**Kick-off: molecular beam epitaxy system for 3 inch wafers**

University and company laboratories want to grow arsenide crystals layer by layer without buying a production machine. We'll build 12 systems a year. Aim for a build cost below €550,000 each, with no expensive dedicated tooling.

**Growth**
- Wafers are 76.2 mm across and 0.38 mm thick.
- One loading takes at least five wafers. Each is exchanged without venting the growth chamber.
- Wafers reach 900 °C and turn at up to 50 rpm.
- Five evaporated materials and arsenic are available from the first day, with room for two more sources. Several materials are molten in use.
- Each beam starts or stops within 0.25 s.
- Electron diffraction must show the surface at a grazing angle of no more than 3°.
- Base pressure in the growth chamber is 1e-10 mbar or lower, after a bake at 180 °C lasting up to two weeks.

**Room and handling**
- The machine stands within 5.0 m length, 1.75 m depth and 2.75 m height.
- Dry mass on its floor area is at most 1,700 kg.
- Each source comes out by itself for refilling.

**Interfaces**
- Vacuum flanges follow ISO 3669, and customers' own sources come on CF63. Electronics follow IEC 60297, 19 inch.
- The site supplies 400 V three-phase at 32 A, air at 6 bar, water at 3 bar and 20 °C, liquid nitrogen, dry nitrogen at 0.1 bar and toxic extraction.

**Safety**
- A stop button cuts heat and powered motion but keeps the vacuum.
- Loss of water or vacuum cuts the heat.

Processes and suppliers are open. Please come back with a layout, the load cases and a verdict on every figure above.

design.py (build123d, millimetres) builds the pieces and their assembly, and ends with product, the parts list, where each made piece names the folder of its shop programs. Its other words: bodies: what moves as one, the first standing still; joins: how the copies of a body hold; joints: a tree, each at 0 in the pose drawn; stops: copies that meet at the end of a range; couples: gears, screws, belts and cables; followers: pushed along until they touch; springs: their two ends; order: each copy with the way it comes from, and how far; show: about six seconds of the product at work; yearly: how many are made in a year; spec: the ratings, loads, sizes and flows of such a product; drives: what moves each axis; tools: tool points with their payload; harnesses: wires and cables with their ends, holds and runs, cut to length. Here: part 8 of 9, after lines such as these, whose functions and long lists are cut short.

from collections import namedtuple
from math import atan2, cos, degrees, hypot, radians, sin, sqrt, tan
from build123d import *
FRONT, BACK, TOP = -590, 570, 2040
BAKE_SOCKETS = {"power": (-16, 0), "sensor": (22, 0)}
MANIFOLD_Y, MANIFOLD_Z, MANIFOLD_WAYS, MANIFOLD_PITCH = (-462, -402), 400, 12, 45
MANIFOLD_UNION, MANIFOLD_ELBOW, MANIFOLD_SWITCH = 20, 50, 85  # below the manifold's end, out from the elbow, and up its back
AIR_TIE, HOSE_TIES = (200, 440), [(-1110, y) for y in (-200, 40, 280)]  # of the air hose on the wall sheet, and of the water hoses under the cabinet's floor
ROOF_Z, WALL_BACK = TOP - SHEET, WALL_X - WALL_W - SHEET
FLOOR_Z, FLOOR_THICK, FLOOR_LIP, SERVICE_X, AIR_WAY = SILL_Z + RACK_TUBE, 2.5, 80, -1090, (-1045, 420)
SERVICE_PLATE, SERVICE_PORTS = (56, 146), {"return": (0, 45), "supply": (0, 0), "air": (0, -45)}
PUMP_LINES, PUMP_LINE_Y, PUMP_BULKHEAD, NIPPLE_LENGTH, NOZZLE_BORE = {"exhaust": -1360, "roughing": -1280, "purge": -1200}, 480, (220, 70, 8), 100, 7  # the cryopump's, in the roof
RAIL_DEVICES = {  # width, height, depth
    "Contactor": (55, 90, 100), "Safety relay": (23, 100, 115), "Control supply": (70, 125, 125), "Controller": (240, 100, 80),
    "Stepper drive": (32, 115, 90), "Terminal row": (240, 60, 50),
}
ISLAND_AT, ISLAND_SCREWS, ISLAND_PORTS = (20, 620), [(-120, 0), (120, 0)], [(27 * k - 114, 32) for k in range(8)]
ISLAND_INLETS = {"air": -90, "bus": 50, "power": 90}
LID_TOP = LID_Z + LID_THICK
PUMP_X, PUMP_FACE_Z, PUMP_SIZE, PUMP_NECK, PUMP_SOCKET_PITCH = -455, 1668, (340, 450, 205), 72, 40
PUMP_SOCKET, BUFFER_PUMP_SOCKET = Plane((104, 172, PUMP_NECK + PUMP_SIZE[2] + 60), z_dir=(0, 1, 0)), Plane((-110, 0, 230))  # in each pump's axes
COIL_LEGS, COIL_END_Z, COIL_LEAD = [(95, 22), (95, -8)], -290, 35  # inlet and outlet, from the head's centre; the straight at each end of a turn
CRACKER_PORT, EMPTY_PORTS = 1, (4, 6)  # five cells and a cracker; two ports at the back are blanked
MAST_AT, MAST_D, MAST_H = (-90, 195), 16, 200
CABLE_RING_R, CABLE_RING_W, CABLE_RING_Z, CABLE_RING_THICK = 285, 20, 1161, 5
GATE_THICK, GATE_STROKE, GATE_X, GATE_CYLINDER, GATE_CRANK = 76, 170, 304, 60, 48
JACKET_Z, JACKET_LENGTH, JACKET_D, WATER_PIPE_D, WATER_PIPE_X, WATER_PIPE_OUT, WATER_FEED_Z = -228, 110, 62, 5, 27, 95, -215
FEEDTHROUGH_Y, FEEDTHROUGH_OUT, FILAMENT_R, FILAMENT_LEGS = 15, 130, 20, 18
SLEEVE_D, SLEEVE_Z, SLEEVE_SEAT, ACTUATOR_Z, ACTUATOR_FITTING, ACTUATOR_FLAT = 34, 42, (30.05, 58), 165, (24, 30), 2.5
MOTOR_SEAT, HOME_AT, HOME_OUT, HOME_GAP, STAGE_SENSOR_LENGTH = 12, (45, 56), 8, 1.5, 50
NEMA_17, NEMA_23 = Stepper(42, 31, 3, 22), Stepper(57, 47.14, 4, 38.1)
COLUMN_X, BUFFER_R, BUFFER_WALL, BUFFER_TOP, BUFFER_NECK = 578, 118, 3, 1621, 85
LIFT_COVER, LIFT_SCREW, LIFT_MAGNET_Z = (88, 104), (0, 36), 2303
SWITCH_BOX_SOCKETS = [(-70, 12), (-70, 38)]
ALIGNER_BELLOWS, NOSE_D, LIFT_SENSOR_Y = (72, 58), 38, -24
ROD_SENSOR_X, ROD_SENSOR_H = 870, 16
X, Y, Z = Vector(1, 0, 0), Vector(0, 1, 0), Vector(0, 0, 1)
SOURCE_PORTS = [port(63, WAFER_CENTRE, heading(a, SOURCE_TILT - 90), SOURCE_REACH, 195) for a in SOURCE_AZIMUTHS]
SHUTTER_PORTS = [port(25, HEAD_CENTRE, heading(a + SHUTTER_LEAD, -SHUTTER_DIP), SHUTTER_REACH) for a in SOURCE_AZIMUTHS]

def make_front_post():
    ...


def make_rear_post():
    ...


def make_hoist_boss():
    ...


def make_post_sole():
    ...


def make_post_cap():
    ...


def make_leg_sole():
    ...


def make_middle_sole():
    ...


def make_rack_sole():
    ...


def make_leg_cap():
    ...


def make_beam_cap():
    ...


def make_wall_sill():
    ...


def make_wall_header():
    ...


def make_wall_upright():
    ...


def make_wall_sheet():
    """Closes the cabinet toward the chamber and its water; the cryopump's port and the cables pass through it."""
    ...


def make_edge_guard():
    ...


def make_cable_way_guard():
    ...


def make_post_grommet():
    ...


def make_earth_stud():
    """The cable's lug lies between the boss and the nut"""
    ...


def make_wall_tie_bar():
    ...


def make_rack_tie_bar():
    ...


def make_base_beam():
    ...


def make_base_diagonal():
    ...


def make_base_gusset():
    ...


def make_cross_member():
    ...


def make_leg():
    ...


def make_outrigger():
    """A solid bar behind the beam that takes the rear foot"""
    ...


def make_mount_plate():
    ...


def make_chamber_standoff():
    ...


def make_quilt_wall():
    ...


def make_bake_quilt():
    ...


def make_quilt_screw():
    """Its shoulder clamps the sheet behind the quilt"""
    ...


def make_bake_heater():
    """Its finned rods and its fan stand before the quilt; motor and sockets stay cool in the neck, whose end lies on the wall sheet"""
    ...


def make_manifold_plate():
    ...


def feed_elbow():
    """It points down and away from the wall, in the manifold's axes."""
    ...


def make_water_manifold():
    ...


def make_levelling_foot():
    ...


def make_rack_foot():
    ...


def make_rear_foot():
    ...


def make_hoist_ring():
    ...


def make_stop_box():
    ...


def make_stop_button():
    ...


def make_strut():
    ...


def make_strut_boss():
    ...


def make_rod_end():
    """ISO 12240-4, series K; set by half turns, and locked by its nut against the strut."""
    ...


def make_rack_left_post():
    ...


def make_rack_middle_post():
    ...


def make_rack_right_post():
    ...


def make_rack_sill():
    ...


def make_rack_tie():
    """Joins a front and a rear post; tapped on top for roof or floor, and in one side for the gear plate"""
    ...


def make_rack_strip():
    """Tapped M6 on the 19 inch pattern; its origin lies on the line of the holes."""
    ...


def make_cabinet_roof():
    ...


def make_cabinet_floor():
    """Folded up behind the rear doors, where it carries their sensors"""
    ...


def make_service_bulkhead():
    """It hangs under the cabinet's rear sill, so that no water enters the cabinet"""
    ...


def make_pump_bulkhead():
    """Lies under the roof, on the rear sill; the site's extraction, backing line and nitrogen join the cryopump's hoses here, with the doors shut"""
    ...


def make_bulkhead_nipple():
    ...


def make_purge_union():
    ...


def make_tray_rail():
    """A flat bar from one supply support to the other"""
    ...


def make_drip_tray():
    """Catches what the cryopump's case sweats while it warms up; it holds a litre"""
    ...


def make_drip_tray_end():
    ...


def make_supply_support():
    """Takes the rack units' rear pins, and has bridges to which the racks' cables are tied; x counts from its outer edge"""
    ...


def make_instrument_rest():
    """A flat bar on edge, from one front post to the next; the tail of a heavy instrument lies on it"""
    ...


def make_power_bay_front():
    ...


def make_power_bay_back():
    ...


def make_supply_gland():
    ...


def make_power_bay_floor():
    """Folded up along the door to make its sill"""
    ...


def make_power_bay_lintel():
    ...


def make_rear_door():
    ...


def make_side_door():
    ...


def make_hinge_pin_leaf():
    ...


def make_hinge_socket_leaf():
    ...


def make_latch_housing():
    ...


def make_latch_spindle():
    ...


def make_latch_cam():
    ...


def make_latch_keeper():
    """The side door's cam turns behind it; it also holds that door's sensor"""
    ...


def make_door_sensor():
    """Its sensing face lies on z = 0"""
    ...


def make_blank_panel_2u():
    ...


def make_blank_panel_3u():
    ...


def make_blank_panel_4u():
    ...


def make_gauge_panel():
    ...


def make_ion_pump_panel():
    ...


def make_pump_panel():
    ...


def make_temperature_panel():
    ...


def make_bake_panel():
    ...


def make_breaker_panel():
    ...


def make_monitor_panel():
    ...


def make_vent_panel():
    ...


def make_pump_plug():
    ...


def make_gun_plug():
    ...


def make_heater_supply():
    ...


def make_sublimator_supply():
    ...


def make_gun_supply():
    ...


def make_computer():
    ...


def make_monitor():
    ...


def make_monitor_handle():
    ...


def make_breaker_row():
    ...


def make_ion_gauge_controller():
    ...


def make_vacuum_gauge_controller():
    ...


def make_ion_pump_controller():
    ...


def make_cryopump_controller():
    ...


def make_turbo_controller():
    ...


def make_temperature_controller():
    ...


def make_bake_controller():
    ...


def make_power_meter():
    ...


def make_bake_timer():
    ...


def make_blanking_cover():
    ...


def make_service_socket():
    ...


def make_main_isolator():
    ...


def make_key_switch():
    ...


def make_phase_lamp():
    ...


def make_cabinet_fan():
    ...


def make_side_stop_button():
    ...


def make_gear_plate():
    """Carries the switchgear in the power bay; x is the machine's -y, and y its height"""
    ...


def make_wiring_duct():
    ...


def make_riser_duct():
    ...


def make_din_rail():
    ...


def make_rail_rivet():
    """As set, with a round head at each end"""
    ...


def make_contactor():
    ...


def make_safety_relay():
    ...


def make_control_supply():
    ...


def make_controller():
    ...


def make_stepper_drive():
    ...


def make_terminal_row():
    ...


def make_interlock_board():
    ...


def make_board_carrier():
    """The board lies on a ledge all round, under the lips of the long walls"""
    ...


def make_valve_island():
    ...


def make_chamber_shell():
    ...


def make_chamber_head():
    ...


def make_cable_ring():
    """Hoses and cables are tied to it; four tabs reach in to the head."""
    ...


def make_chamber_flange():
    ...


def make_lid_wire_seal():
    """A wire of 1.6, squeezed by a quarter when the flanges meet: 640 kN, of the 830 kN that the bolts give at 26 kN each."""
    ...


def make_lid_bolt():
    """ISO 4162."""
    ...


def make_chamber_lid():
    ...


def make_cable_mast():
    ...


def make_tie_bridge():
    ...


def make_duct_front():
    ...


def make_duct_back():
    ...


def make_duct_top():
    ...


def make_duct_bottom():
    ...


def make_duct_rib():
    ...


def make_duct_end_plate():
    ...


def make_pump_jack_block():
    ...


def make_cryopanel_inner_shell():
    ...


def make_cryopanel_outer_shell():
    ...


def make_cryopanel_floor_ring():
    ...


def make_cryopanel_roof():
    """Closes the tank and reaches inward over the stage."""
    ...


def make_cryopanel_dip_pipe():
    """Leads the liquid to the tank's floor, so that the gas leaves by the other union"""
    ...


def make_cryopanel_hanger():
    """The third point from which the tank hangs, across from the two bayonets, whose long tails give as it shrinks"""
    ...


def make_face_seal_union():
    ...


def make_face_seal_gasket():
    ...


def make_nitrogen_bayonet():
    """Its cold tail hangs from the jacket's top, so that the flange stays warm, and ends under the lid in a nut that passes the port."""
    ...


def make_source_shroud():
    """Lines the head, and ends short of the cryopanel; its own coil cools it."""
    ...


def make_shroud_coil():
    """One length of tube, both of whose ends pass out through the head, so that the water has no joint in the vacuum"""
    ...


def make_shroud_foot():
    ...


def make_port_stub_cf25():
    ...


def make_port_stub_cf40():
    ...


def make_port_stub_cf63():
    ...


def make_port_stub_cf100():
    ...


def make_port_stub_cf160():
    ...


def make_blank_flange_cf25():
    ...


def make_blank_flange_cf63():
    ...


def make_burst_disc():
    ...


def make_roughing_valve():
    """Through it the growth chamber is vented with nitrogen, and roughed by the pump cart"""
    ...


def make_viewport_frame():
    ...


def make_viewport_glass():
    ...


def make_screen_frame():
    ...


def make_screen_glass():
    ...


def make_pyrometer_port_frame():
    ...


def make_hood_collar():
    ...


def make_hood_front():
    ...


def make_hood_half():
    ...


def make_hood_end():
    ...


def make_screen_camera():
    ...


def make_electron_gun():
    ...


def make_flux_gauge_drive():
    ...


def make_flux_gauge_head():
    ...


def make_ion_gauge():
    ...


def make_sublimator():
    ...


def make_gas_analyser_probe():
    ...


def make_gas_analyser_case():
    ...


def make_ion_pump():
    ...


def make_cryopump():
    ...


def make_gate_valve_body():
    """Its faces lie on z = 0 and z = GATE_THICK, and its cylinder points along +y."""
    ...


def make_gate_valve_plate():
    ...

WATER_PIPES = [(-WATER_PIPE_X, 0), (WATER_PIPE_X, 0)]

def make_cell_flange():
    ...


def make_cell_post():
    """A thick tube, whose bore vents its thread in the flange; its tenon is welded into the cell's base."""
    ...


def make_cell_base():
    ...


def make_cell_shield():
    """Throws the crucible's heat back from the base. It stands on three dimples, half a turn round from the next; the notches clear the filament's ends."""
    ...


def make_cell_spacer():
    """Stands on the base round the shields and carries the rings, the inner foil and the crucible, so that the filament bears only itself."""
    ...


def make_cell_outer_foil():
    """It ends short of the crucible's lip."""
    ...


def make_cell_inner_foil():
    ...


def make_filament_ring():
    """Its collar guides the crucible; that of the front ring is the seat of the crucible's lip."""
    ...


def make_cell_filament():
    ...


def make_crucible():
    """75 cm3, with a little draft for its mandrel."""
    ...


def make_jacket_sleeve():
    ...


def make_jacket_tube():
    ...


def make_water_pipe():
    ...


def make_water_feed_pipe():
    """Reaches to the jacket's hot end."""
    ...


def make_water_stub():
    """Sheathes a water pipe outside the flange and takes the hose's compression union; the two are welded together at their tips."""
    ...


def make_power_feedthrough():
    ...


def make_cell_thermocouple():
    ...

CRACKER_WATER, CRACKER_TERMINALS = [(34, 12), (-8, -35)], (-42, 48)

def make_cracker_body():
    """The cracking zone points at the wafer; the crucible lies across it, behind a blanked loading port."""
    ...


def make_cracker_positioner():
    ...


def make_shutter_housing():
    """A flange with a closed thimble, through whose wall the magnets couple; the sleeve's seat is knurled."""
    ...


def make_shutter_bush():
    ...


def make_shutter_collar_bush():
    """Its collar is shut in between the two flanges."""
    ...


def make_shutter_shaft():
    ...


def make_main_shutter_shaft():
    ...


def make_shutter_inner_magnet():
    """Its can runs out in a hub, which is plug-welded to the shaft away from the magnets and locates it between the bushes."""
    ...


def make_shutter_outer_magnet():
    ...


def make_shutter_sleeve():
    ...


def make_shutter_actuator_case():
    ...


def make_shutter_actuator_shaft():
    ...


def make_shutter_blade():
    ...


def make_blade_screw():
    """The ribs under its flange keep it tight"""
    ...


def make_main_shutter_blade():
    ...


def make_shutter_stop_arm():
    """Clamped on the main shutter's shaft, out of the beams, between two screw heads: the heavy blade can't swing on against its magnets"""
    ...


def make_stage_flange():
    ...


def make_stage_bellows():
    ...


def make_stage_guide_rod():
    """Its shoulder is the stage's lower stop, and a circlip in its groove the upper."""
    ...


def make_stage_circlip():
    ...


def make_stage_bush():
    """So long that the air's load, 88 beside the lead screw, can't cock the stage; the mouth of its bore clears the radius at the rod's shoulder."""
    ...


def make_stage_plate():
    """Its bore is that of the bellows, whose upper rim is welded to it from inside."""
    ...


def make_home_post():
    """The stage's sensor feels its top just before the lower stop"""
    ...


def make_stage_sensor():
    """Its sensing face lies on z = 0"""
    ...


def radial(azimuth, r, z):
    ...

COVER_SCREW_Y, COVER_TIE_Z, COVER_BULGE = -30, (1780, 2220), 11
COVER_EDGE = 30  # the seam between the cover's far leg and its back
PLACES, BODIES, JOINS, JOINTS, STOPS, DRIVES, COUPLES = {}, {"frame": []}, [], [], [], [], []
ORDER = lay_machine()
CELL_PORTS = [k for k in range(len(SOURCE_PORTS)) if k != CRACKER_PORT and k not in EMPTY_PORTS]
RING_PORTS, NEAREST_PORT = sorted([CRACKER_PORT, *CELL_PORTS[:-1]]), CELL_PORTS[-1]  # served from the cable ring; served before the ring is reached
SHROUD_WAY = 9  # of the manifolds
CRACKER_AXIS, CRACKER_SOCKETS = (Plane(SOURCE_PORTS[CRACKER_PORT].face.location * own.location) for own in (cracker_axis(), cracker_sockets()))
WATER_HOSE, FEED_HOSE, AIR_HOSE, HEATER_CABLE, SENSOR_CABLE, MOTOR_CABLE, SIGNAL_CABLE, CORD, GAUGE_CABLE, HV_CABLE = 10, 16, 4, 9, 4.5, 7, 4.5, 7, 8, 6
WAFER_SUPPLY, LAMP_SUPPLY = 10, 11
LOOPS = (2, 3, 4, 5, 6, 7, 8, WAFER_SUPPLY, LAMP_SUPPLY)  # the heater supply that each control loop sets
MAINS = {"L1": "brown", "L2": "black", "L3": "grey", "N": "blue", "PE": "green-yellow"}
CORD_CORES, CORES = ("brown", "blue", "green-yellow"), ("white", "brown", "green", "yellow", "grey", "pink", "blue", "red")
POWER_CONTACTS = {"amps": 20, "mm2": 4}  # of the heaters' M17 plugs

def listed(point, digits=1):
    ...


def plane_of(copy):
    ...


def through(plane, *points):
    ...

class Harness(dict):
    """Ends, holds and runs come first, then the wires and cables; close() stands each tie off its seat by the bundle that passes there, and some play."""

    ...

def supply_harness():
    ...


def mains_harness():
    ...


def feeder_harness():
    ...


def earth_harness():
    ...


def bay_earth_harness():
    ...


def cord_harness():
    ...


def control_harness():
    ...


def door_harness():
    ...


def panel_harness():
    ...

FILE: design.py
def rack_control_harness():
    h = Harness("Rack control cables", play=0.9)
    bay, rack = h.chain([h.on_bar("bay", -40), h.on_bar("rack", -40)])
    ties = h.up_support(2, 1, 1, (600, 700, 800, 900))
    rail, plug = h.from_rail("24 V", "Terminal row", 2, -40), h.from_board("island")
    h.lead(rack, [(-1180, -45, 870), (-1060, -60, 985), (-1012, -100, 975)], ties[900], "ties")
    controllers = [h.socket("Temperature controller", n, "control") for n in range(1, 7)]
    forks = h.chain([h.hold(f"fork {n}", h.place(end) + Vector(45, 90, 25), X) for n, end in enumerate(controllers[1:], 1)])
    for end, fork in zip(controllers, [forks[0], *forks]):
        h.dress(end, [h.place(end) + Vector(8, 70, 15)], fork)
    h.lead(forks[-1], [(-1610, -300, 1040), (-1620, -90, 910)], rack, "ties")
    h.multicore("+24V_IN GND", rail, 1, controllers[-1], 1, 1.5, 0.5)
    for start, finish in zip(controllers, controllers[1:]):
        h.multicore("+24V_IN GND", start, 1, finish, 1, 1.3, 0.5)
    for k, number in enumerate(LOOPS):
        supply = h.socket("Heater supply", number, "set point")
        h.behind(ties[min(ties, key=lambda tie: abs(tie - h.place(supply).Z - 90))], supply, 60)
        h.cored("2x0.25 grey cable", SIGNAL_CABLE, controllers[5 - k // 2], supply, 0.01, 3 + 2 * (k % 2))
    power = h.lead(ties[600], [(-1005, -100, 510), (-970, -75, 470)], h.end("island power", "Valve island-1", "M12 4", (ISLAND_INLETS["power"], -55, 15), -Y, keyed="A-coded"))
    bus = h.lead(ties[600], [(-1010, -100, 500), (-985, -65, 440), (-945, -32, 470)], h.end("island bus", "Valve island-1", "M12 4", (ISLAND_INLETS["bus"], -55, 15), -Y, keyed="D-coded"))
    permits = h.lead(ties[700], [(-1030, -95, 650), (-1030, -60, 650)], h.end("island permits", "Valve island-1", "M8 5", (*ISLAND_PORTS[-1], 38)))
    h.multicore("+24V_IN GND +24V_DRIVES GND", rail, 3, power, 1, 1.5, 0.34)
    h.cored("5x0.25 grey cable", 5, plug, permits, 0.05)
    network, valves, loops = (h.lead(bay, [(-2180, -40, 880), (-2260, -50, 930), (-2300, -70 - 12 * n, 1100), (-2305, -90 - 25 * n, 1350)],
                                     h.end(f"controller {use}", "Controller-1", "RJ45", (25 * n - 100, 0, RAIL_DEVICES["Controller"][2]), keyed="labels"))
                              for n, use in enumerate(("network", "bus", "RS-485")))
    h.cable("blue Cat6 cable", 6, network, h.lead(rack, [(-1440, -35, 905), (-1320, -40, 1050)], h.socket("Computer", 1, "control")), amps=0.1)
    h.cable("green Cat6 cable", 6, valves, bus, amps=0.1)
    for start, pin, finish in zip([loops, *controllers[:0:-1]], (4, *[7] * 5), reversed(controllers)):
        h.cable("2x0.14 violet twisted pair cable", 3.5, start, finish, cores=[[net, str(pin + n), str(7 + n), CORES[n], 0.05] for n, net in enumerate(("RS485_A", "RS485_B"))])
    return h.close()


def feed_hose_harness():
    h = Harness("Feed hoses", "Valve island-1")
    ties = h.chain([h.hold(f"floor {n}", (x, y, FLOOR_Z), Y, "Cabinet floor-1", -Z) for n, (x, y) in enumerate(HOSE_TIES, 1)])
    for n, (use, y) in enumerate(zip(("return", "supply"), MANIFOLD_Y)):
        coupling = h.end(use, "Service bulkhead-1", "fitting", (*SERVICE_PORTS[use], 26))
        h.lead(ties[-1], [h.place(coupling) + Vector(0, -70, 8)], coupling)
        union = h.end(f"{use} manifold", f"Water manifold-{n + 1}", "fitting", feed_elbow().offset(MANIFOLD_ELBOW).origin, feed_elbow().z_dir)
        h.lead(ties[0], [(-1095, -290, 140), (-1000, y + 30, 95), (-860, y, 80), (-745, y, 125), (-715, y, 240)], union)
        h.cable("black PU hose 16x11", FEED_HOSE, coupling, union)
    return h.close()


def air_feed_harness():
    h = Harness("Air feed", "Valve island-1")
    tie, coupling = h.hold("wall", (WALL_BACK, *AIR_TIE), Y, "Wall sheet-1", -X), h.end("air", "Service bulkhead-1", "fitting", (*SERVICE_PORTS["air"], 26))
    h.lead(tie, [(-970, 330, 425), (-1035, 405, 300), (*AIR_WAY, FLOOR_Z), (AIR_WAY[0], 455, 115)], coupling)
    h.cable("violet PU hose 10x6.5", 10, coupling, h.lead(tie, [(-945, 120, 480)], h.end("island", "Valve island-1", "fitting", (ISLAND_INLETS["air"], -55, 15), -Y)))
    return h.close()


def water_harness():
    h = Harness("Cooling water")
    gather, ties = h.hold("gather", (-510, -275, 720), (0.5, 0.6, -0.62)), h.round_ring(0, -1, 32)
    h.lead(gather, [(-430, -170, 630), (-350, -70, 650), (-315, 10, 760), (-322, 35, 900), (-322, 35, 1020), (-305, 0, 1115), (-280, -70, 1142)], ties[0], "ties")
    for k, way in zip([*RING_PORTS, NEAREST_PORT], (2, 3, 7, 10, 11, 12)):
        face, z = SOURCE_PORTS[k].face, MANIFOLD_Z + way * MANIFOLD_PITCH
        for n, (side, colour, y) in enumerate(zip(("return", "supply"), ("red", "blue"), MANIFOLD_Y)):
            tap = h.end(f"{side} {k + 1}", f"Water manifold-{n + 1}", "fitting", (0, way * MANIFOLD_PITCH, 75))
            rising = [(-640, y, z + 10), (-595, y + 20, z + 100), (-595, y + 40, 710), (-560, -335, 760)]
            h.lead(tap, rising if way < 7 else [(-660, y + 10, z + 15), (-595, y + 70, (z + 800) / 2)], gather)
            if k == CRACKER_PORT:
                pipe = h.end(f"cracker {side}", "Cracker body-1", "fitting", (*CRACKER_WATER[n], 275), plane=CRACKER_AXIS)
                loop = [(30, -300, 1110), (210, -350, 1050), (370, -420, 1015), (455, -450, 960), (470, -450, 880), (440, -370, 800)]
                h.lead(ties[k], [Vector(p) - Z * 14 * n for p in loop], pipe)
            else:
                x, out = WATER_PIPES[n][0], WATER_PIPE_OUT
                pipe = h.end(f"cell {k + 1} {side}", f"Water stub-{2 * CELL_PORTS.index(k) + n + 1}", "fitting", (x, 0, out), plane=face)
                if k == NEAREST_PORT:
                    h.lead(gather, [(-455, -200, 690), *through(face, (x, -20, out + 130))], pipe)
                else:
                    h.lead(ties[k], through(face, (x - 30, 85, -90), (x, 100, 20), (x, 100, out), (x, 50, out + 55)), pipe)
            h.cable(f"{colour} PU hose 10x5", WATER_HOSE, tap, pipe)
    for n, (side, colour, y, leg) in enumerate(zip(("return", "supply"), ("red", "blue"), MANIFOLD_Y, reversed(COIL_LEGS))):
        tap = h.end(f"{side} shroud", f"Water manifold-{n + 1}", "fitting", (0, SHROUD_WAY * MANIFOLD_PITCH, 75))
        h.lead(tap, [h.place(tap) + Vector(85, 10, 15), (-595, y + 70, 800)], gather)
        pipe = h.end(f"shroud {side}", "Shroud coil-1", "fitting", (*leg, COIL_END_Z), -Z)
        h.lead(gather, [(-420, -215, 630), (-270, -160, 630), h.place(pipe) + Vector(-45, -25, -220)], pipe)
        h.cable(f"{colour} PU hose 10x5", WATER_HOSE, tap, pipe)
    return h.close()


def air_harness():
    h = Harness("Air", play=1.3)
    wall, island = h.on_bar("wall", -40), h.hold("island", (-975, 0, 790), Z)
    split, ties = h.hold("split", (-480, -95, 1120), (0.7, 0, 0.7)), h.round_ring(0, 1, 5)
    low, high = h.on_bridge("low", 1, -1), h.on_bridge("high", 2, -1)
    mast = h.hold("mast", (MAST_AT[0] + MAST_D / 2, MAST_AT[1], LID_TOP + 90), Z, "Cable mast-1", X)
    h.lead(island, [(-955, -30, 868)], wall, "ties")
    h.lead(wall, [(-720, -70, 890), (-580, -90, 990)], split, "ties")
    h.lead(split, [(-380, -105, 1178), (-250, -165, 1182)], ties[0], "ties")
    h.lead(wall, [(-790, -30, 915), (-730, 80, 1020), (-695, 210, 1190)], low, "ties")
    h.lead(low, [], high, "ties")
    h.lead(high, [(-660, 250, 1680), (-480, 275, 1700), (-250, 275, 1710), (-100, 240, 1730)], mast, "ties")
    users = []
    for n, k in enumerate([*RING_PORTS, NEAREST_PORT, None], 1):
        users.append(h.end(f"shutter drive {n}", f"Shutter actuator case-{n}", "fitting", (0, -ACTUATOR_FITTING[0], ACTUATOR_FITTING[1]), -Y, Z, pitch=16))
        if k is None:
            h.lead(mast, [(-85, 165, 1850), (-135, 80, 1870), (-205, 15, 1890), (-200, -50, 1925)], users[-1])
        elif k == NEAREST_PORT:
            h.lead(split, [(-440, -130, 1135), *through(SHUTTER_PORTS[k].face, (-50, -80, 195))], users[-1])
        else:
            h.lead(ties[k], through(SHUTTER_PORTS[k].face, (-45, -45, 20), (-20, -40, 110), (-5, -45, 170)), users[-1])
    for number, (name, start, points, fork, along) in enumerate((("transfer gate", mast, [(-40, 200, 1850), (120, 205, 1800)], (270, 150, 1790), (0.8, -0.6, 0)),
                                                                  ("pump gate", island, [(-990, 30, 850), (-1010, 70, 885)], (-1030, 90, 930), (-0.4, 0.2, 0.9)),
                                                                  ("lock gate", ties[1], [(110, -280, 1190)], (165, -340, 1165), (0.2, -0.6, -0.8))), 1):
        body = f"Gate valve body-{number}"
        side = 1 if plane_of(body).to_local_coords(Vector(fork)).X > 0 else -1
        fork = h.lead(start, points, h.hold(f"{name} fork", fork, along), "ties")
        users.append(h.lead(fork, [], h.end(name, body, "fitting", (side * GATE_CYLINDER / 2, 440, GATE_THICK / 2), X * side, Y, pitch=16)))
        switches = h.lead(fork, [], h.end(f"{name} switches", body, "lead", (side * GATE_CYLINDER / 2, 475, GATE_THICK / 2), X * side, Y))
        h.cored("4x0.25 grey cable", SIGNAL_CABLE, island_port(h, number + 4, island), switches, 0.02)
    users.append(h.lead(low, [(-720, 300, 1480), (-560, 480, 1470), (-440, 520, 1400)], h.end("flux gauge", "Flux gauge drive-1", "fitting", (0, 16, 380), Y, Z, pitch=16)))
    for n, user in enumerate(users):
        valve = h.end(f"valve {n + 1}", "Valve island-1", "fitting", (17 * (n - 4), 45, 16), Y, Z, pitch=12)
        h.lead(valve, [], island)
        for _ in ("open", "shut"):
            h.cable("violet PU hose 4x2.5", AIR_HOSE, valve, user)
    return h.close()


def island_port(h, number, finish, points=()):
    """A plug in one of the valve island's ports, led upward."""
    plug = h.end(f"port {number}", "Valve island-1", "M8 4", (*ISLAND_PORTS[number - 1], 38), keyed="labels")
    h.lead(plug, [h.place(plug) + Vector(-65, 0, 30), *points], finish)
    return plug

def source_harness():
    h = Harness("Source cables", play=0.7)
    wall, rack = h.on_bar("wall", 20), h.on_bar("rack", 20)
    under, ties = h.hold("under", (-570, -50, 700), (0.85, -0.3, 0.4)), h.round_ring(1, 0, 38)
    h.lead(rack, [], wall, "ties")
    h.lead(wall, [(-770, 15, 850), (-680, -10, 720)], under, "ties")
    h.lead(under, [(-490, -30, 850), (-465, -20, 1020), (-400, -15, 1135), (-325, -45, 1163)], ties[0], "ties")
    for k in [*RING_PORTS, NEAREST_PORT]:
        face, ends = SOURCE_PORTS[k].face, []
        for use, piece, plug, side, rating in (("heater", "Power feedthrough", "M17", 1, POWER_CONTACTS), ("sensor", "Cell thermocouple", "push-pull", -1, {})):
            y = side * FEEDTHROUGH_Y
            if k == CRACKER_PORT:
                ends.append(h.end(f"cracker {use}", "Cracker body-1", f"{plug} 4", (0, side * 15, 0), plane=CRACKER_SOCKETS, keyed="labels", **rating))
                h.lead(ties[2], [(215, -235, 1125), (320 + y, -215, 1030)], ends[-1])
                continue
            ends.append(h.end(f"cell {k + 1} {use}", f"{piece}-{CELL_PORTS.index(k) + 1}", f"{plug} 2", (0, y, FEEDTHROUGH_OUT), keyed="labels", **rating))
            if k == NEAREST_PORT:
                h.lead(under, through(face, (0, y, 250)), ends[-1])
            else:
                h.lead(ties[k], through(face, (-70 - y, 90, -70), (-75 - y, 35, 40), (-75 - y, 15, 180), (-45, y, 230)), ends[-1])
        for n, supply in enumerate((7, 8) if k == CRACKER_PORT else (CELL_PORTS.index(k) + 2,)):
            h.heater_cable(supply, ends[0], 15 if k == CRACKER_PORT else 17, 2 * n + 1)
            h.sensor_cable(supply, ends[1], 2 * n + 1)
    positioner = h.lead(ties[2], [(215, -235, 1110), (330, -170, 900), (430, -170, 740), (540, -215, 690)], h.end("positioner", "Cracker positioner-1", "lead", (0, 0, 425), plane=CRACKER_AXIS))
    h.cored("4x0.25 grey cable", SIGNAL_CABLE, island_port(h, 4, wall, [(-1020, 35, 840)]), positioner, 0.8)
    return h.close()


def manipulator_harness():
    h = Harness("Manipulator cables")
    bay, rack, wall = (h.on_bar(name, 60) for name in ("bay", "rack", "wall"))
    low, high = h.on_bridge("low", 1), h.on_bridge("high", 2)
    mast = h.hold("mast", (MAST_AT[0] - MAST_D / 2, MAST_AT[1], LID_TOP + MAST_H - 30), Z, "Cable mast-1", -X)
    h.lead(bay, [], rack, "ties")
    h.lead(rack, [], wall, "ties")
    h.lead(wall, [(-770, 75, 905), (-690, 190, 1060)], low, "ties")
    h.lead(low, [], high, "ties")
    h.lead(high, [(-630, 215, 1675), (-450, 200, 1705), (-210, 200, 1730), (-115, 195, 1790)], mast, "ties")
    for number, (name, case, at, points) in enumerate((("stage motor", "Stage motor case-1", (18, NEMA_23.size / 2, 24), [(-85, 215, 1960), (-20, 255, 1950), (18, 200, 1900)]),
                                                       ("spin motor", "Spin motor case-1", (-12, NEMA_17.size / 2, 50), [(-80, 190, 1990), (10, 170, 2035), (75, 90, 2025)])), 1):
        h.motor_cable(number, h.lead(mast, points, h.end(name, case, "lead", at, Y, fitted_in_place=True)), (2.8, 1.7)[number - 1])
    for number, (name, points) in enumerate((("home sensor", [(-90, 195, 1960), (-20, 160, 2015), (40, 80, 2005)]), ("index sensor", [(-90, 210, 1945), (-25, 196, 1955)])), 1):
        sensor = h.lead(mast, points, h.end(name, f"Stage sensor-{number}", "M8 3", (0, 0, STAGE_SENSOR_LENGTH), keyed="labels"))
        h.cored("3x0.14 grey flex cable", 3, island_port(h, number + 1, wall, [(-1020, 90 - 25 * number, 840)]), sensor, 0.02)
    h.heater_cable(WAFER_SUPPLY, h.lead(mast, [(-112, 195, 1960), (-108, 150, 2010)], h.end("heater", "Heater feedthrough-1", "M17 2", (-100, 18, 18), Y, **POWER_CONTACTS)), 19)
    h.sensor_cable(WAFER_SUPPLY, h.lead(mast, [(-100, 200, 1990), (-50, 170, 2060)], h.end("sensor", "Heater feedthrough-1", "push-pull 2", (0, 16, 64), Y)))
    return h.close()


def column_harness():
    h = Harness("Column cables")
    bay, rack, wall = (h.on_bar(name, 100) for name in ("bay", "rack", "wall"))
    ties, ring_tie, neck, strut = h.up_support(1, 0, -1, (1100, 1200, 1400, 1500)), h.on_ring("ring", 118, 1), h.on_bridge("neck", 3), h.on_strut("strut", 400)
    cover = h.chain([h.hold(f"cover {n}", (COLUMN_X - LIFT_COVER[0] / 2, COVER_EDGE - 6, z), Z, "Lift cover-1", -X) for n, z in enumerate(COVER_TIE_Z, 1)], None)
    gauges, lock = h.hold("gauges", (690, 115, 1135), X), h.hold("lock", (470, 190, 1030), Z)
    h.lead(bay, [], rack, "ties")
    h.lead(rack, [], wall, "ties")
    h.lead(ties[1100], [(-1530, -150, 1020), (-1620, -100, 960), (-1640, 50, 910)], rack, "ties")
    h.lead(wall, [(-700, 120, 890), (-480, 190, 1060), (-270, 215, 1150)], ring_tie, "ties")
    h.lead(ring_tie, [(20, 350, 1165), (200, 320, 1235), (330, 140, 1275)], neck, "ties")
    h.lead(neck, [(505, 105, 1300), (520, 125, 1400), (525, 85, 1620)], cover[0])
    h.lead(neck, [(545, 105, 1245), (610, 125, 1165)], gauges)
    h.lead(neck, [(510, 125, 1250), (490, 180, 1150)], lock, "ties")
    h.lead(lock, [(490, 200, 860), (580, 200, 770)], strut)
    h.motor_cable(3, h.lead(cover[1], [(COLUMN_X - 54, 60, 2280), (COLUMN_X - 25, 82, 2335)], h.end("lift motor", "Lift motor case-1", "M12 8", (0, NEMA_17.size / 2, 20), Y, exit=listed(-Z))))
    box = h.lead(cover[0], [(490, 30, 1705), (420, -30, 1660)], h.end("switch box", "Lift switch box-1", "M12 8", (-68, *SWITCH_BOX_SOCKETS[0]), -X, Y, keyed="male"))
    h.cored("6x0.25 grey cable", 5, h.from_board("column"), box, 0.05)
    parked = h.lead(cover[1], [(COLUMN_X - 55, 30, 2400), (COLUMN_X - 35, 0, 2470)], h.end("lift sensor", "Lift sensor-1", "lead", (0, 0, 16)))
    withdrawn = h.lead(neck, [(560, 135, 1272), (720, 140, 1272), (850, 130, 1330)], h.end("rod sensor", "Rod sensor-1", "M8 3", (0, NOSE_D / 2 + ROD_SENSOR_H, 0), Y))
    inputs = h.lead(cover[0], [(495, 20, 1725), (430, -35, 1690)], h.end("home inputs", "Lift switch box-1", "M12 8", (-68, *SWITCH_BOX_SOCKETS[1]), -X, Y, keyed="female"))
    for pin, sensor in ((1, parked), (4, withdrawn)):
        h.cored("3x0.14 grey cable", 3, inputs, sensor, 0.02, pin)
    lamp = h.lead(strut, [(580, 190, 620), (535, 90, 620)], h.end("lamp", "Bake lamp-1", "lead", (0, 0, 60)))
    h.heater_cable(LAMP_SUPPLY, lamp, 11)
    h.sensor_cable(LAMP_SUPPLY, lamp, 3)
    vent = h.lead(strut, [(620, 170, 630), (750, 30, 690)], h.end("vent valve", "Vent valve-1", "lead", (0, 0, 66)))
    h.cored("2x0.25 grey cable", SIGNAL_CABLE, island_port(h, 1, wall, [(-1020, 115, 840)]), vent, 0.17)
    buffer_gauge = h.lead(gauges, [(790, 100, 1140), (895, 75, 1165), (895, 52, 1215)], h.end("buffer gauge", "Ion gauge-2", "lead", (0, 0, 118)))
    lock_gauge = h.lead(gauges, [(755, 70, 1120)], h.end("lock gauge", "Lock gauge-1", "lead", (0, 0, 48)))
    turbo = h.lead(lock, [(480, 260, 950), (510, 410, 930)], h.end("turbo pump", "Turbo pump-1", "M17 8", (0, 0, 160), keyed="labels"))
    pump = h.lead(ring_tie, [(100, 400, 1180), (500, 495, 1290), (660, 510, 1345)], h.moulded("ion pump", "Pump plug-2"))
    for unit, number, use, z, kind, d, finish, amps in (
        ("Vacuum gauge controller", 4, "gauge", 1500, "white ion gauge cable", GAUGE_CABLE, buffer_gauge, 3), ("Vacuum gauge controller", 3, "gauge", 1500, "grey gauge cable", 5, lock_gauge, 0.1),
        ("Ion pump controller", 1, "buffer", 1400, "red 10 kV coax with interlock core", HV_CABLE, pump, 0.1), ("Turbo controller", 1, "pump", 1200, "turbo pump cable", GAUGE_CABLE, turbo, 2),
    ):
        plug = h.socket(unit, number, use)
        x, y, top = h.place(plug)
        h.cable(kind, d, h.lead(ties[z], [(-1530, -145, z + 60), (x + 50, max(y + 110, -200), top)], plug), finish, amps=amps)
    return h.close()


def pump_harness():
    h = Harness("Pump cables")
    rack, wall, ties = h.on_bar("rack", 140), h.on_bar("wall", 140), h.up_support(1, 1, 1, (1100, 1300, 1600))
    low, high = h.on_bridge("low", 1, 1), h.on_bridge("high", 2, 1)
    fork, ring_ties = h.hold("fork", (-640, 260, 1080), (0.3, 0.3, 0.9)), [h.on_ring(f"ring {n}", azimuth, upward=1) for n, azimuth in enumerate((148, 100), 1)]
    h.lead(ties[1100], [(-1490, -70, 1010), (-1600, 20, 990), (-1660, 110, 930)], rack, "ties")
    h.lead(rack, [], wall, "ties")
    h.lead(wall, [(-740, 175, 905)], fork, "ties")
    h.lead(fork, [], low, "ties")
    h.lead(low, [], high, "ties")
    h.lead(fork, [(-560, 230, 1190), (-380, 110, 1190), (-290, 100, 1178)], ring_ties[0], "ties")
    h.lead(ring_ties[0], [radial(124, CABLE_RING_R, CABLE_RING_Z + 10).origin], ring_ties[1])
    ion_pump, heater = h.moulded("ion pump", "Pump plug-1"), h.end("pump heater", "Ion pump-1", "M17 3", PUMP_SOCKET.origin + X * PUMP_SOCKET_PITCH, Y, keyed="labels")
    for n, end in enumerate((ion_pump, heater)):
        h.lead(high, [(-620, 291 + 8 * n, 1660), (-500, 321 + 8 * n, 1800), (h.place(end).X - 25, 290, 1970)], end)
    sublimator = h.lead(fork, [(-560, 360, 1220), (-440, 470, 1330)], h.end("sublimator", "Sublimator-1", "M40 2", (0, 0, 80), keyed="labels"))
    gauge = h.lead(low, [(-650, 240, 1420), (-610, 340, 1450), (-570, 375, 1445)], h.end("gauge", "Ion gauge-1", "lead", (0, 0, 118)))
    flux = h.lead(fork, [(-520, 330, 1190), (-300, 330, 1190)], h.end("flux gauge", "Flux gauge drive-1", "lead", (0, -28, 100), -Y))
    gun = h.lead(ring_ties[1], [(40, 320, 1185), (120, 560, 1230), (200, 720, 1300)], h.end("gun", "Electron gun-1", "lead", (0, 0, 350)))
    for unit, use, z, kind, d, finish, amps in (
        ("Ion pump controller", "growth", 1300, "red 10 kV coax with interlock core", HV_CABLE, ion_pump, 0.1), ("Ion gauge controller", "gauge", 1600, "white ion gauge cable", GAUGE_CABLE, gauge, 3),
        ("Vacuum gauge controller", "gauge", 1600, "white ion gauge cable", GAUGE_CABLE, flux, 3), ("Gun supply", "output", 1600, "30 kV gun cable with interlock core", 10, gun, 2),
    ):
        h.cable(kind, d, h.behind(ties[z], h.socket(unit, 1, use), 100 if unit == "Gun supply" else 45), finish, amps=amps)
    h.cored("2x16 silicone cable", 16, h.behind(ties[1100], h.socket("Sublimator supply", 1, "output"), 140), sublimator, 50, colours=("red", "black"))
    h.cored("3x1 silicone cable", CORD, h.lead(rack, [(-1800, 110, 915), (-1990, -150, 915)], h.socket("Bake controller", 1, "heater")), heater, 4.5, colours=CORD_CORES)
    return h.close()


def bake_harness():
    h = Harness("Bake cables")
    rack = h.on_bar("rack", 220)
    for use, inlet, plug, kind, d, amps, colours in (("tent", "power", "M23 6", "5x1.5 silicone cable", 10, 6.5, tuple(MAINS.values())),
                                                     ("sensor", "sensor", "push-pull 2", "2x0.25 grey flex thermocouple cable", SENSOR_CABLE, 0.01, ("white", "red"))):
        outlet, heater = h.socket("Bake controller", 1, use), h.end(f"heater {inlet}", "Bake heater-1", plug, (*BAKE_SOCKETS[inlet], 0), -Z, keyed="labels")
        (x, _, z), (_, y, high) = h.place(outlet), h.place(heater)
        h.lead(rack, [(-1750, 215, 870), (x + 40, 60, 840), (x, -170, z)], outlet)
        h.lead(rack, [(-1380, 225, 900), (-1200, y - 50, 1130), (-1080, y, high)], heater)
        h.cored(kind, d, outlet, heater, amps, colours=colours)
    return h.close()


def cryopump_harness():
    h = Harness("Cryopump lines")
    upper, _, lower = h.chain([h.hold("upper fork", (-1720, 295, 1080), Z), h.on_bar("rack", 300), h.hold("lower fork", (-1340, 340, 680), Z)])
    for use, z, x in (("supply", 420, -1270), ("return", 470, -1330)):
        h["ends"][f"compressor {use}"] = {"by": "open", "at": [x, BACK + 200, 14], "out": [0, -1, 0]}
        h.lead(lower, [(x, 400, 380), (x, 420, FLOOR_Z), (x, 520, 30)], f"compressor {use}")
        coupling = h.end(f"helium {use}", "Cryopump-1", "fitting", (-90, -25, z), -X, Z)
        h.cable("grey helium hose 20x12", 20, f"compressor {use}", h.lead(upper, [h.place(coupling) + Vector(-50, 180, -80)], coupling))
    return h.close()


def cold_head_harness():
    h = Harness("Cold head cable")
    unit = h.socket("Cryopump controller", 1, "cold head")
    h.cable("cold head cable", 9, unit, h.lead(unit, [(-1930, -70, 1320), (-1790, -5, 1410)], h.end("cold head", "Cryopump-1", "M23 4", (0, -25, 500), keyed="labels")), amps=1)
    return h.close()


def regeneration_harnesses():
    """The cryopump's three hoses to the bulkhead in the roof, and the cable of its two valves."""
    for use, kind, d, mouth, under, points in (
        ("exhaust", "grey spiral PVC hose 18x12", 18, radial(90, 165, 200), NIPPLE_LENGTH / 2, [(-1310, 70, 1770), (-1330, 240, 1805), (-1350, 410, 1840)]),
        ("roughing", "grey spiral PVC hose 18x12", 18, radial(180, 170, 200), NIPPLE_LENGTH / 2, [(-1290, 390, 1540), (-1282, 478, 1760)]),
        ("purge", "white PU hose 6x4", 6, radial(180, 150, 110), 20 - PUMP_BULKHEAD[2], [(-1204, 390, 1540), (-1200, 478, 1760)]),
    ):
        h = Harness(f"Cryopump {use} hose")
        pump = h.end("pump", "Cryopump-1", "fitting", mouth.origin, mouth.z_dir, Z)
        fitting = "Purge union-1" if use == "purge" else f"Bulkhead nipple-{list(PUMP_LINES).index(use) + 1}"
        bulkhead = h.end("bulkhead", fitting, "fitting", (PUMP_LINES[use], PUMP_LINE_Y, ROOF_Z - PUMP_BULKHEAD[2] - under), -Z, plane=Plane.XY)
        h.cable(kind, d, pump, h.lead(pump, points, bulkhead))
        yield h.close()
    h = Harness("Cryopump valve cable")
    unit, valves = h.socket("Cryopump controller", 1, "valves"), h.end("valves", "Cryopump-1", "M12 4", (0, 30, 500), keyed="labels")
    h.cored("4x0.34 grey cable", 5, unit, h.lead(unit, [(-1930, -70, 1370), (-1790, -5, 1465)], valves), 0.5)
    yield h.close()


def nitrogen_harness():
    h = Harness("Vent hose")
    h["ends"]["nitrogen"] = {"by": "open", "at": [560, BACK + 200, 6], "out": [0, -1, 0]}
    ties, valve = h.chain([h.on_strut("upper", 280), h.on_strut("lower", 90)], None), h.end("vent valve", "Vent valve-1", "fitting", (0, -24, 55), -Y)
    h.lead(valve, [(700, 10, 760), (630, 130, 680)], ties[0])
    h.lead(ties[1], [(585, 280, 200), (570, 450, 20)], "nitrogen")
    h.cable("white PU hose 6x4", 6, valve, "nitrogen")
    return h.close()


def instrument_harness():
    h = Harness("Instrument cables")
    _, _, wall = h.chain([h.on_bar(name, -80) for name in ("bay", "rack", "wall")], None)
    data = h.lead(wall, [(-640, -250, 875), (-630, -420, 950), (-590, -560, 1060), (-490, -680, 1250), (-465, -700, 1360)], h.end("analyser data", "Gas analyser case-1", "RJ45", (-8, -42, 406)))
    power = h.lead(wall, [(-680, -200, 890), (-610, -400, 1010), (-550, -540, 1146), (-460, -560, 1290)], h.end("analyser power", "Gas analyser case-1", "M12 power 2", (0, -69, 330), -Y))
    camera = h.lead(wall, [(-660, -190, 865), (-545, -420, 940), (-440, -600, 1060), (-310, -730, 1230), (-240, -750, 1325)], h.end("camera", "Screen camera-1", "USB-C", (0, 0, 8)))
    for use, kind, d, finish, amps in (("network", "white Cat6 cable", 6, data, 0.5), ("video", "grey USB 3 cable", 5, camera, 0.6)):
        socket = h.socket("Computer", 1, use)
        x = h.place(socket).X
        h.lead(socket, [(x, -60, 1030), (x + 20, -70, 920), (-1000, -78, 885)], wall)
        h.cable(kind, d, socket, finish, amps=amps)
    h.cored("2x1.5 cable", 8, h.from_rail("24 V", "Terminal row", 2, 20), power, 2.5, colours=("red", "black"))
    return h.close()


HARNESSES = [
    supply_harness(), mains_harness(), feeder_harness(), earth_harness(), bay_earth_harness(), cord_harness(), control_harness(), door_harness(), panel_harness(),
    rack_control_harness(), feed_hose_harness(), air_feed_harness(), water_harness(), air_harness(), source_harness(), manipulator_harness(), column_harness(), pump_harness(),
    bake_harness(), cryopump_harness(), cold_head_harness(), *regeneration_harnesses(), nitrogen_harness(), instrument_harness(),
]


def copies(name, piece):
    return [place * piece for place in PLACES[name]]


def knife_edge(copy, size):
    """The mate on a flange whose face is its own plane z = 0."""
    own = plane_of(copy)
    return [copy, f"CF{size} flange", listed(own.origin, 3), listed(-own.z_dir, 6)]


if __name__ == "__main__":
    assembly = Compound(children=[
        *copies("Front post", make_front_post()),  # Front post
        *copies("Rear post", make_rear_post()),  # Rear post
        *copies("Hoist boss", make_hoist_boss()),  # Hoist boss
        *copies("Post sole", make_post_sole()),  # Post sole
        *copies("Post cap", make_post_cap()),  # Post cap
        *copies("Leg sole", make_leg_sole()),  # Leg sole
        *copies("Middle sole", make_middle_sole()),  # Middle sole
        *copies("Rack sole", make_rack_sole()),  # Rack sole
        *copies("Leg cap", make_leg_cap()),  # Leg cap
        *copies("Beam cap", make_beam_cap()),  # Beam cap
        *copies("Wall sill", make_wall_sill()),  # Wall sill
        *copies("Wall header", make_wall_header()),  # Wall header
        *copies("Wall upright", make_wall_upright()),  # Wall upright
        *copies("Wall sheet", make_wall_sheet()),  # Wall sheet
        *copies("Edge guard", make_edge_guard()),  # Edge guard
        *copies("Cable way guard", make_cable_way_guard()),  # Cable way guard
        *copies("Post grommet", make_post_grommet()),  # Post grommet
        *copies("Earth stud", make_earth_stud()),  # Earth stud
        *copies("Wall tie bar", make_wall_tie_bar()),  # Wall tie bar
        *copies("Rack tie bar", make_rack_tie_bar()),  # Rack tie bar
        *copies("Base beam", make_base_beam()),  # Base beam
        *copies("Base diagonal", make_base_diagonal()),  # Base diagonal
        *copies("Base gusset", make_base_gusset()),  # Base gusset
        *copies("Cross member", make_cross_member()),  # Cross member
        *copies("Leg", make_leg()),  # Leg
        *copies("Outrigger", make_outrigger()),  # Outrigger
        *copies("Mount plate", make_mount_plate()),  # Mount plate
        *copies("Chamber standoff", make_chamber_standoff()),  # Chamber standoff
        *copies("Quilt wall", make_quilt_wall()),  # Quilt wall
        *copies("Bake quilt", make_bake_quilt()),  # Bake quilt
        *copies("Quilt screw", make_quilt_screw()),  # Quilt screw
        *copies("Bake heater", make_bake_heater()),  # Bake heater
        *copies("Manifold plate", make_manifold_plate()),  # Manifold plate
        *copies("Water manifold", make_water_manifold()),  # Water manifold
        *copies("Levelling foot", make_levelling_foot()),  # Levelling foot
        *copies("Rack foot", make_rack_foot()),  # Rack foot
        *copies("Rear foot", make_rear_foot()),  # Rear foot
        *copies("Hoist ring", make_hoist_ring()),  # Hoist ring
        *copies("Stop box", make_stop_box()),  # Stop box
        *copies("Stop button", make_stop_button()),  # Stop button
        *copies("Strut", make_strut()),  # Strut
        *copies("Strut boss", make_strut_boss()),  # Strut boss
        *copies("Rod end", make_rod_end()),  # Rod end
        *copies("Rack left post", make_rack_left_post()),  # Rack left post
        *copies("Rack middle post", make_rack_middle_post()),  # Rack middle post
        *copies("Rack right post", make_rack_right_post()),  # Rack right post
        *copies("Rack sill", make_rack_sill()),  # Rack sill
        *copies("Rack tie", make_rack_tie()),  # Rack tie
        *copies("Rack strip", make_rack_strip()),  # Rack strip
        *copies("Cabinet roof", make_cabinet_roof()),  # Cabinet roof
        *copies("Cabinet floor", make_cabinet_floor()),  # Cabinet floor
        *copies("Service bulkhead", make_service_bulkhead()),  # Service bulkhead
        *copies("Pump bulkhead", make_pump_bulkhead()),  # Pump bulkhead
        *copies("Bulkhead nipple", make_bulkhead_nipple()),  # Bulkhead nipple
        *copies("Purge union", make_purge_union()),  # Purge union
        *copies("Tray rail", make_tray_rail()),  # Tray rail
        *copies("Drip tray", make_drip_tray()),  # Drip tray
        *copies("Drip tray end", make_drip_tray_end()),  # Drip tray end
        *copies("Supply support", make_supply_support()),  # Supply support
        *copies("Instrument rest", make_instrument_rest()),  # Instrument rest
        *copies("Power bay front", make_power_bay_front()),  # Power bay front
        *copies("Power bay back", make_power_bay_back()),  # Power bay back
        *copies("Supply gland", make_supply_gland()),  # Supply gland
        *copies("Power bay floor", make_power_bay_floor()),  # Power bay floor
        *copies("Power bay lintel", make_power_bay_lintel()),  # Power bay lintel
        *copies("Rear door", make_rear_door()),  # Rear door
        *copies("Side door", make_side_door()),  # Side door
        *copies("Hinge pin leaf", make_hinge_pin_leaf()),  # Hinge pin leaf
        *copies("Hinge socket leaf", make_hinge_socket_leaf()),  # Hinge socket leaf
        *copies("Latch housing", make_latch_housing()),  # Latch housing
        *copies("Latch spindle", make_latch_spindle()),  # Latch spindle
        *copies("Latch cam", make_latch_cam()),  # Latch cam
        *copies("Latch keeper", make_latch_keeper()),  # Latch keeper
        *copies("Door sensor", make_door_sensor()),  # Door sensor
        *copies("Blank panel 2U", make_blank_panel_2u()),  # Blank panel 2U
        *copies("Blank panel 3U", make_blank_panel_3u()),  # Blank panel 3U
        *copies("Blank panel 4U", make_blank_panel_4u()),  # Blank panel 4U
        *copies("Gauge panel", make_gauge_panel()),  # Gauge panel
        *copies("Ion pump panel", make_ion_pump_panel()),  # Ion pump panel
        *copies("Pump panel", make_pump_panel()),  # Pump panel
        *copies("Temperature panel", make_temperature_panel()),  # Temperature panel
        *copies("Bake panel", make_bake_panel()),  # Bake panel
        *copies("Breaker panel", make_breaker_panel()),  # Breaker panel
        *copies("Monitor panel", make_monitor_panel()),  # Monitor panel
        *copies("Vent panel", make_vent_panel()),  # Vent panel
        *copies("Pump plug", make_pump_plug()),  # Pump plug
        *copies("Gun plug", make_gun_plug()),  # Gun plug
        *copies("Heater supply", make_heater_supply()),  # Heater supply
        *copies("Sublimator supply", make_sublimator_supply()),  # Sublimator supply
        *copies("Gun supply", make_gun_supply()),  # Gun supply
        *copies("Computer", make_computer()),  # Computer
        *copies("Monitor", make_monitor()),  # Monitor
        *copies("Monitor handle", make_monitor_handle()),  # Monitor handle
        *copies("Breaker row", make_breaker_row()),  # Breaker row
        *copies("Ion gauge controller", make_ion_gauge_controller()),  # Ion gauge controller
        *copies("Vacuum gauge controller", make_vacuum_gauge_controller()),  # Vacuum gauge controller
        *copies("Ion pump controller", make_ion_pump_controller()),  # Ion pump controller
        *copies("Cryopump controller", make_cryopump_controller()),  # Cryopump controller
        *copies("Turbo controller", make_turbo_controller()),  # Turbo controller
        *copies("Temperature controller", make_temperature_controller()),  # Temperature controller
        *copies("Bake controller", make_bake_controller()),  # Bake controller
        *copies("Power meter", make_power_meter()),  # Power meter
        *copies("Bake timer", make_bake_timer()),  # Bake timer
        *copies("Blanking cover", make_blanking_cover()),  # Blanking cover
        *copies("Service socket", make_service_socket()),  # Service socket
        *copies("Main isolator", make_main_isolator()),  # Main isolator
        *copies("Key switch", make_key_switch()),  # Key switch
        *copies("Phase lamp", make_phase_lamp()),  # Phase lamp
        *copies("Cabinet fan", make_cabinet_fan()),  # Cabinet fan
        *copies("Side stop button", make_side_stop_button()),  # Side stop button
        *copies("Gear plate", make_gear_plate()),  # Gear plate
        *copies("Wiring duct", make_wiring_duct()),  # Wiring duct
        *copies("Riser duct", make_riser_duct()),  # Riser duct
        *copies("DIN rail", make_din_rail()),  # DIN rail
        *copies("Rail rivet", make_rail_rivet()),  # Rail rivet
        *copies("Contactor", make_contactor()),  # Contactor
        *copies("Safety relay", make_safety_relay()),  # Safety relay
        *copies("Control supply", make_control_supply()),  # Control supply
        *copies("Controller", make_controller()),  # Controller
        *copies("Stepper drive", make_stepper_drive()),  # Stepper drive
        *copies("Terminal row", make_terminal_row()),  # Terminal row
        *copies("Interlock board", make_interlock_board()),  # Interlock board
        *copies("Board carrier", make_board_carrier()),  # Board carrier
        *copies("Valve island", make_valve_island()),  # Valve island
        *copies("Chamber shell", make_chamber_shell()),  # Chamber shell
        *copies("Chamber head", make_chamber_head()),  # Chamber head
        *copies("Cable ring", make_cable_ring()),  # Cable ring
        *copies("Chamber flange", make_chamber_flange()),  # Chamber flange
        *copies("Lid wire seal", make_lid_wire_seal()),  # Lid wire seal
        *copies("Lid bolt", make_lid_bolt()),  # Lid bolt
        *copies("Chamber lid", make_chamber_lid()),  # Chamber lid
        *copies("Cable mast", make_cable_mast()),  # Cable mast
        *copies("Tie bridge", make_tie_bridge()),  # Tie bridge
        *copies("Duct front", make_duct_front()),  # Duct front
        *copies("Duct back", make_duct_back()),  # Duct back
        *copies("Duct top", make_duct_top()),  # Duct top
        *copies("Duct bottom", make_duct_bottom()),  # Duct bottom
        *copies("Duct rib", make_duct_rib()),  # Duct rib
        *copies("Duct end plate", make_duct_end_plate()),  # Duct end plate
        *copies("Pump jack block", make_pump_jack_block()),  # Pump jack block
        *copies("Cryopanel inner shell", make_cryopanel_inner_shell()),  # Cryopanel inner shell
        *copies("Cryopanel outer shell", make_cryopanel_outer_shell()),  # Cryopanel outer shell
        *copies("Cryopanel floor ring", make_cryopanel_floor_ring()),  # Cryopanel floor ring
        *copies("Cryopanel roof", make_cryopanel_roof()),  # Cryopanel roof
        *copies("Cryopanel dip pipe", make_cryopanel_dip_pipe()),  # Cryopanel dip pipe
        *copies("Cryopanel hanger", make_cryopanel_hanger()),  # Cryopanel hanger
        *copies("Face seal union", make_face_seal_union()),  # Face seal union
        *copies("Face seal gasket", make_face_seal_gasket()),  # Face seal gasket
        *copies("Nitrogen bayonet", make_nitrogen_bayonet()),  # Nitrogen bayonet
        *copies("Source shroud", make_source_shroud()),  # Source shroud
        *copies("Shroud coil", make_shroud_coil()),  # Shroud coil
        *copies("Shroud foot", make_shroud_foot()),  # Shroud foot
        *copies("Port stub CF25", make_port_stub_cf25()),  # Port stub CF25
        *copies("Port stub CF40", make_port_stub_cf40()),  # Port stub CF40
        *copies("Port stub CF63", make_port_stub_cf63()),  # Port stub CF63
        *copies("Port stub CF100", make_port_stub_cf100()),  # Port stub CF100
        *copies("Port stub CF160", make_port_stub_cf160()),  # Port stub CF160
        *copies("Blank flange CF25", make_blank_flange_cf25()),  # Blank flange CF25
        *copies("Blank flange CF63", make_blank_flange_cf63()),  # Blank flange CF63
        *copies("Burst disc", make_burst_disc()),  # Burst disc
        *copies("Roughing valve", make_roughing_valve()),  # Roughing valve
        *copies("Viewport frame", make_viewport_frame()),  # Viewport frame
        *copies("Viewport glass", make_viewport_glass()),  # Viewport glass
        *copies("Screen frame", make_screen_frame()),  # Screen frame
        *copies("Screen glass", make_screen_glass()),  # Screen glass
        *copies("Pyrometer port frame", make_pyrometer_port_frame()),  # Pyrometer port frame
        *copies("Hood collar", make_hood_collar()),  # Hood collar
        *copies("Hood front", make_hood_front()),  # Hood front
        *copies("Hood half", make_hood_half()),  # Hood half
        *copies("Hood end", make_hood_end()),  # Hood end
        *copies("Screen camera", make_screen_camera()),  # Screen camera
        *copies("Electron gun", make_electron_gun()),  # Electron gun
        *copies("Flux gauge drive", make_flux_gauge_drive()),  # Flux gauge drive
        *copies("Flux gauge head", make_flux_gauge_head()),  # Flux gauge head
        *copies("Ion gauge", make_ion_gauge()),  # Ion gauge
        *copies("Sublimator", make_sublimator()),  # Sublimator
        *copies("Gas analyser probe", make_gas_analyser_probe()),  # Gas analyser probe
        *copies("Gas analyser case", make_gas_analyser_case()),  # Gas analyser case
        *copies("Ion pump", make_ion_pump()),  # Ion pump
        *copies("Cryopump", make_cryopump()),  # Cryopump
        *copies("Gate valve body", make_gate_valve_body()),  # Gate valve body
        *copies("Gate valve plate", make_gate_valve_plate()),  # Gate valve plate
        *copies("Cell flange", make_cell_flange()),  # Cell flange
        *copies("Cell post", make_cell_post()),  # Cell post
        *copies("Cell base", make_cell_base()),  # Cell base
        *copies("Cell shield", make_cell_shield()),  # Cell shield
        *copies("Cell spacer", make_cell_spacer()),  # Cell spacer
        *copies("Cell outer foil", make_cell_outer_foil()),  # Cell outer foil
        *copies("Cell inner foil", make_cell_inner_foil()),  # Cell inner foil
        *copies("Filament ring", make_filament_ring()),  # Filament ring
        *copies("Cell filament", make_cell_filament()),  # Cell filament
        *copies("Crucible", make_crucible()),  # Crucible
        *copies("Jacket sleeve", make_jacket_sleeve()),  # Jacket sleeve
        *copies("Jacket tube", make_jacket_tube()),  # Jacket tube
        *copies("Water pipe", make_water_pipe()),  # Water pipe
        *copies("Water feed pipe", make_water_feed_pipe()),  # Water feed pipe
        *copies("Water stub", make_water_stub()),  # Water stub
        *copies("Power feedthrough", make_power_feedthrough()),  # Power feedthrough
        *copies("Cell thermocouple", make_cell_thermocouple()),  # Cell thermocouple
        *copies("Cracker body", make_cracker_body()),  # Cracker body
        *copies("Cracker positioner", make_cracker_positioner()),  # Cracker positioner
        *copies("Shutter housing", make_shutter_housing()),  # Shutter housing
        *copies("Shutter bush", make_shutter_bush()),  # Shutter bush
        *copies("Shutter collar bush", make_shutter_collar_bush()),  # Shutter collar bush
        *copies("Shutter shaft", make_shutter_shaft()),  # Shutter shaft
        *copies("Main shutter shaft", make_main_shutter_shaft()),  # Main shutter shaft
        *copies("Shutter inner magnet", make_shutter_inner_magnet()),  # Shutter inner magnet
        *copies("Shutter outer magnet", make_shutter_outer_magnet()),  # Shutter outer magnet
        *copies("Shutter sleeve", make_shutter_sleeve()),  # Shutter sleeve
        *copies("Shutter actuator case", make_shutter_actuator_case()),  # Shutter actuator case
        *copies("Shutter actuator shaft", make_shutter_actuator_shaft()),  # Shutter actuator shaft
        *copies("Shutter blade", make_shutter_blade()),  # Shutter blade
        *copies("Blade screw", make_blade_screw()),  # Blade screw
        *copies("Main shutter blade", make_main_shutter_blade()),  # Main shutter blade
        *copies("Shutter stop arm", make_shutter_stop_arm()),  # Shutter stop arm
        *copies("Stage flange", make_stage_flange()),  # Stage flange
        *copies("Stage bellows", make_stage_bellows()),  # Stage bellows
        *copies("Stage guide rod", make_stage_guide_rod()),  # Stage guide rod
        *copies("Stage circlip", make_stage_circlip()),  # Stage circlip
        *copies("Stage bush", make_stage_bush()),  # Stage bush
        *copies("Stage plate", make_stage_plate()),  # Stage plate
        *copies("Home post", make_home_post()),  # Home post
        *copies("Stage sensor", make_stage_sensor()),  # Stage sensor
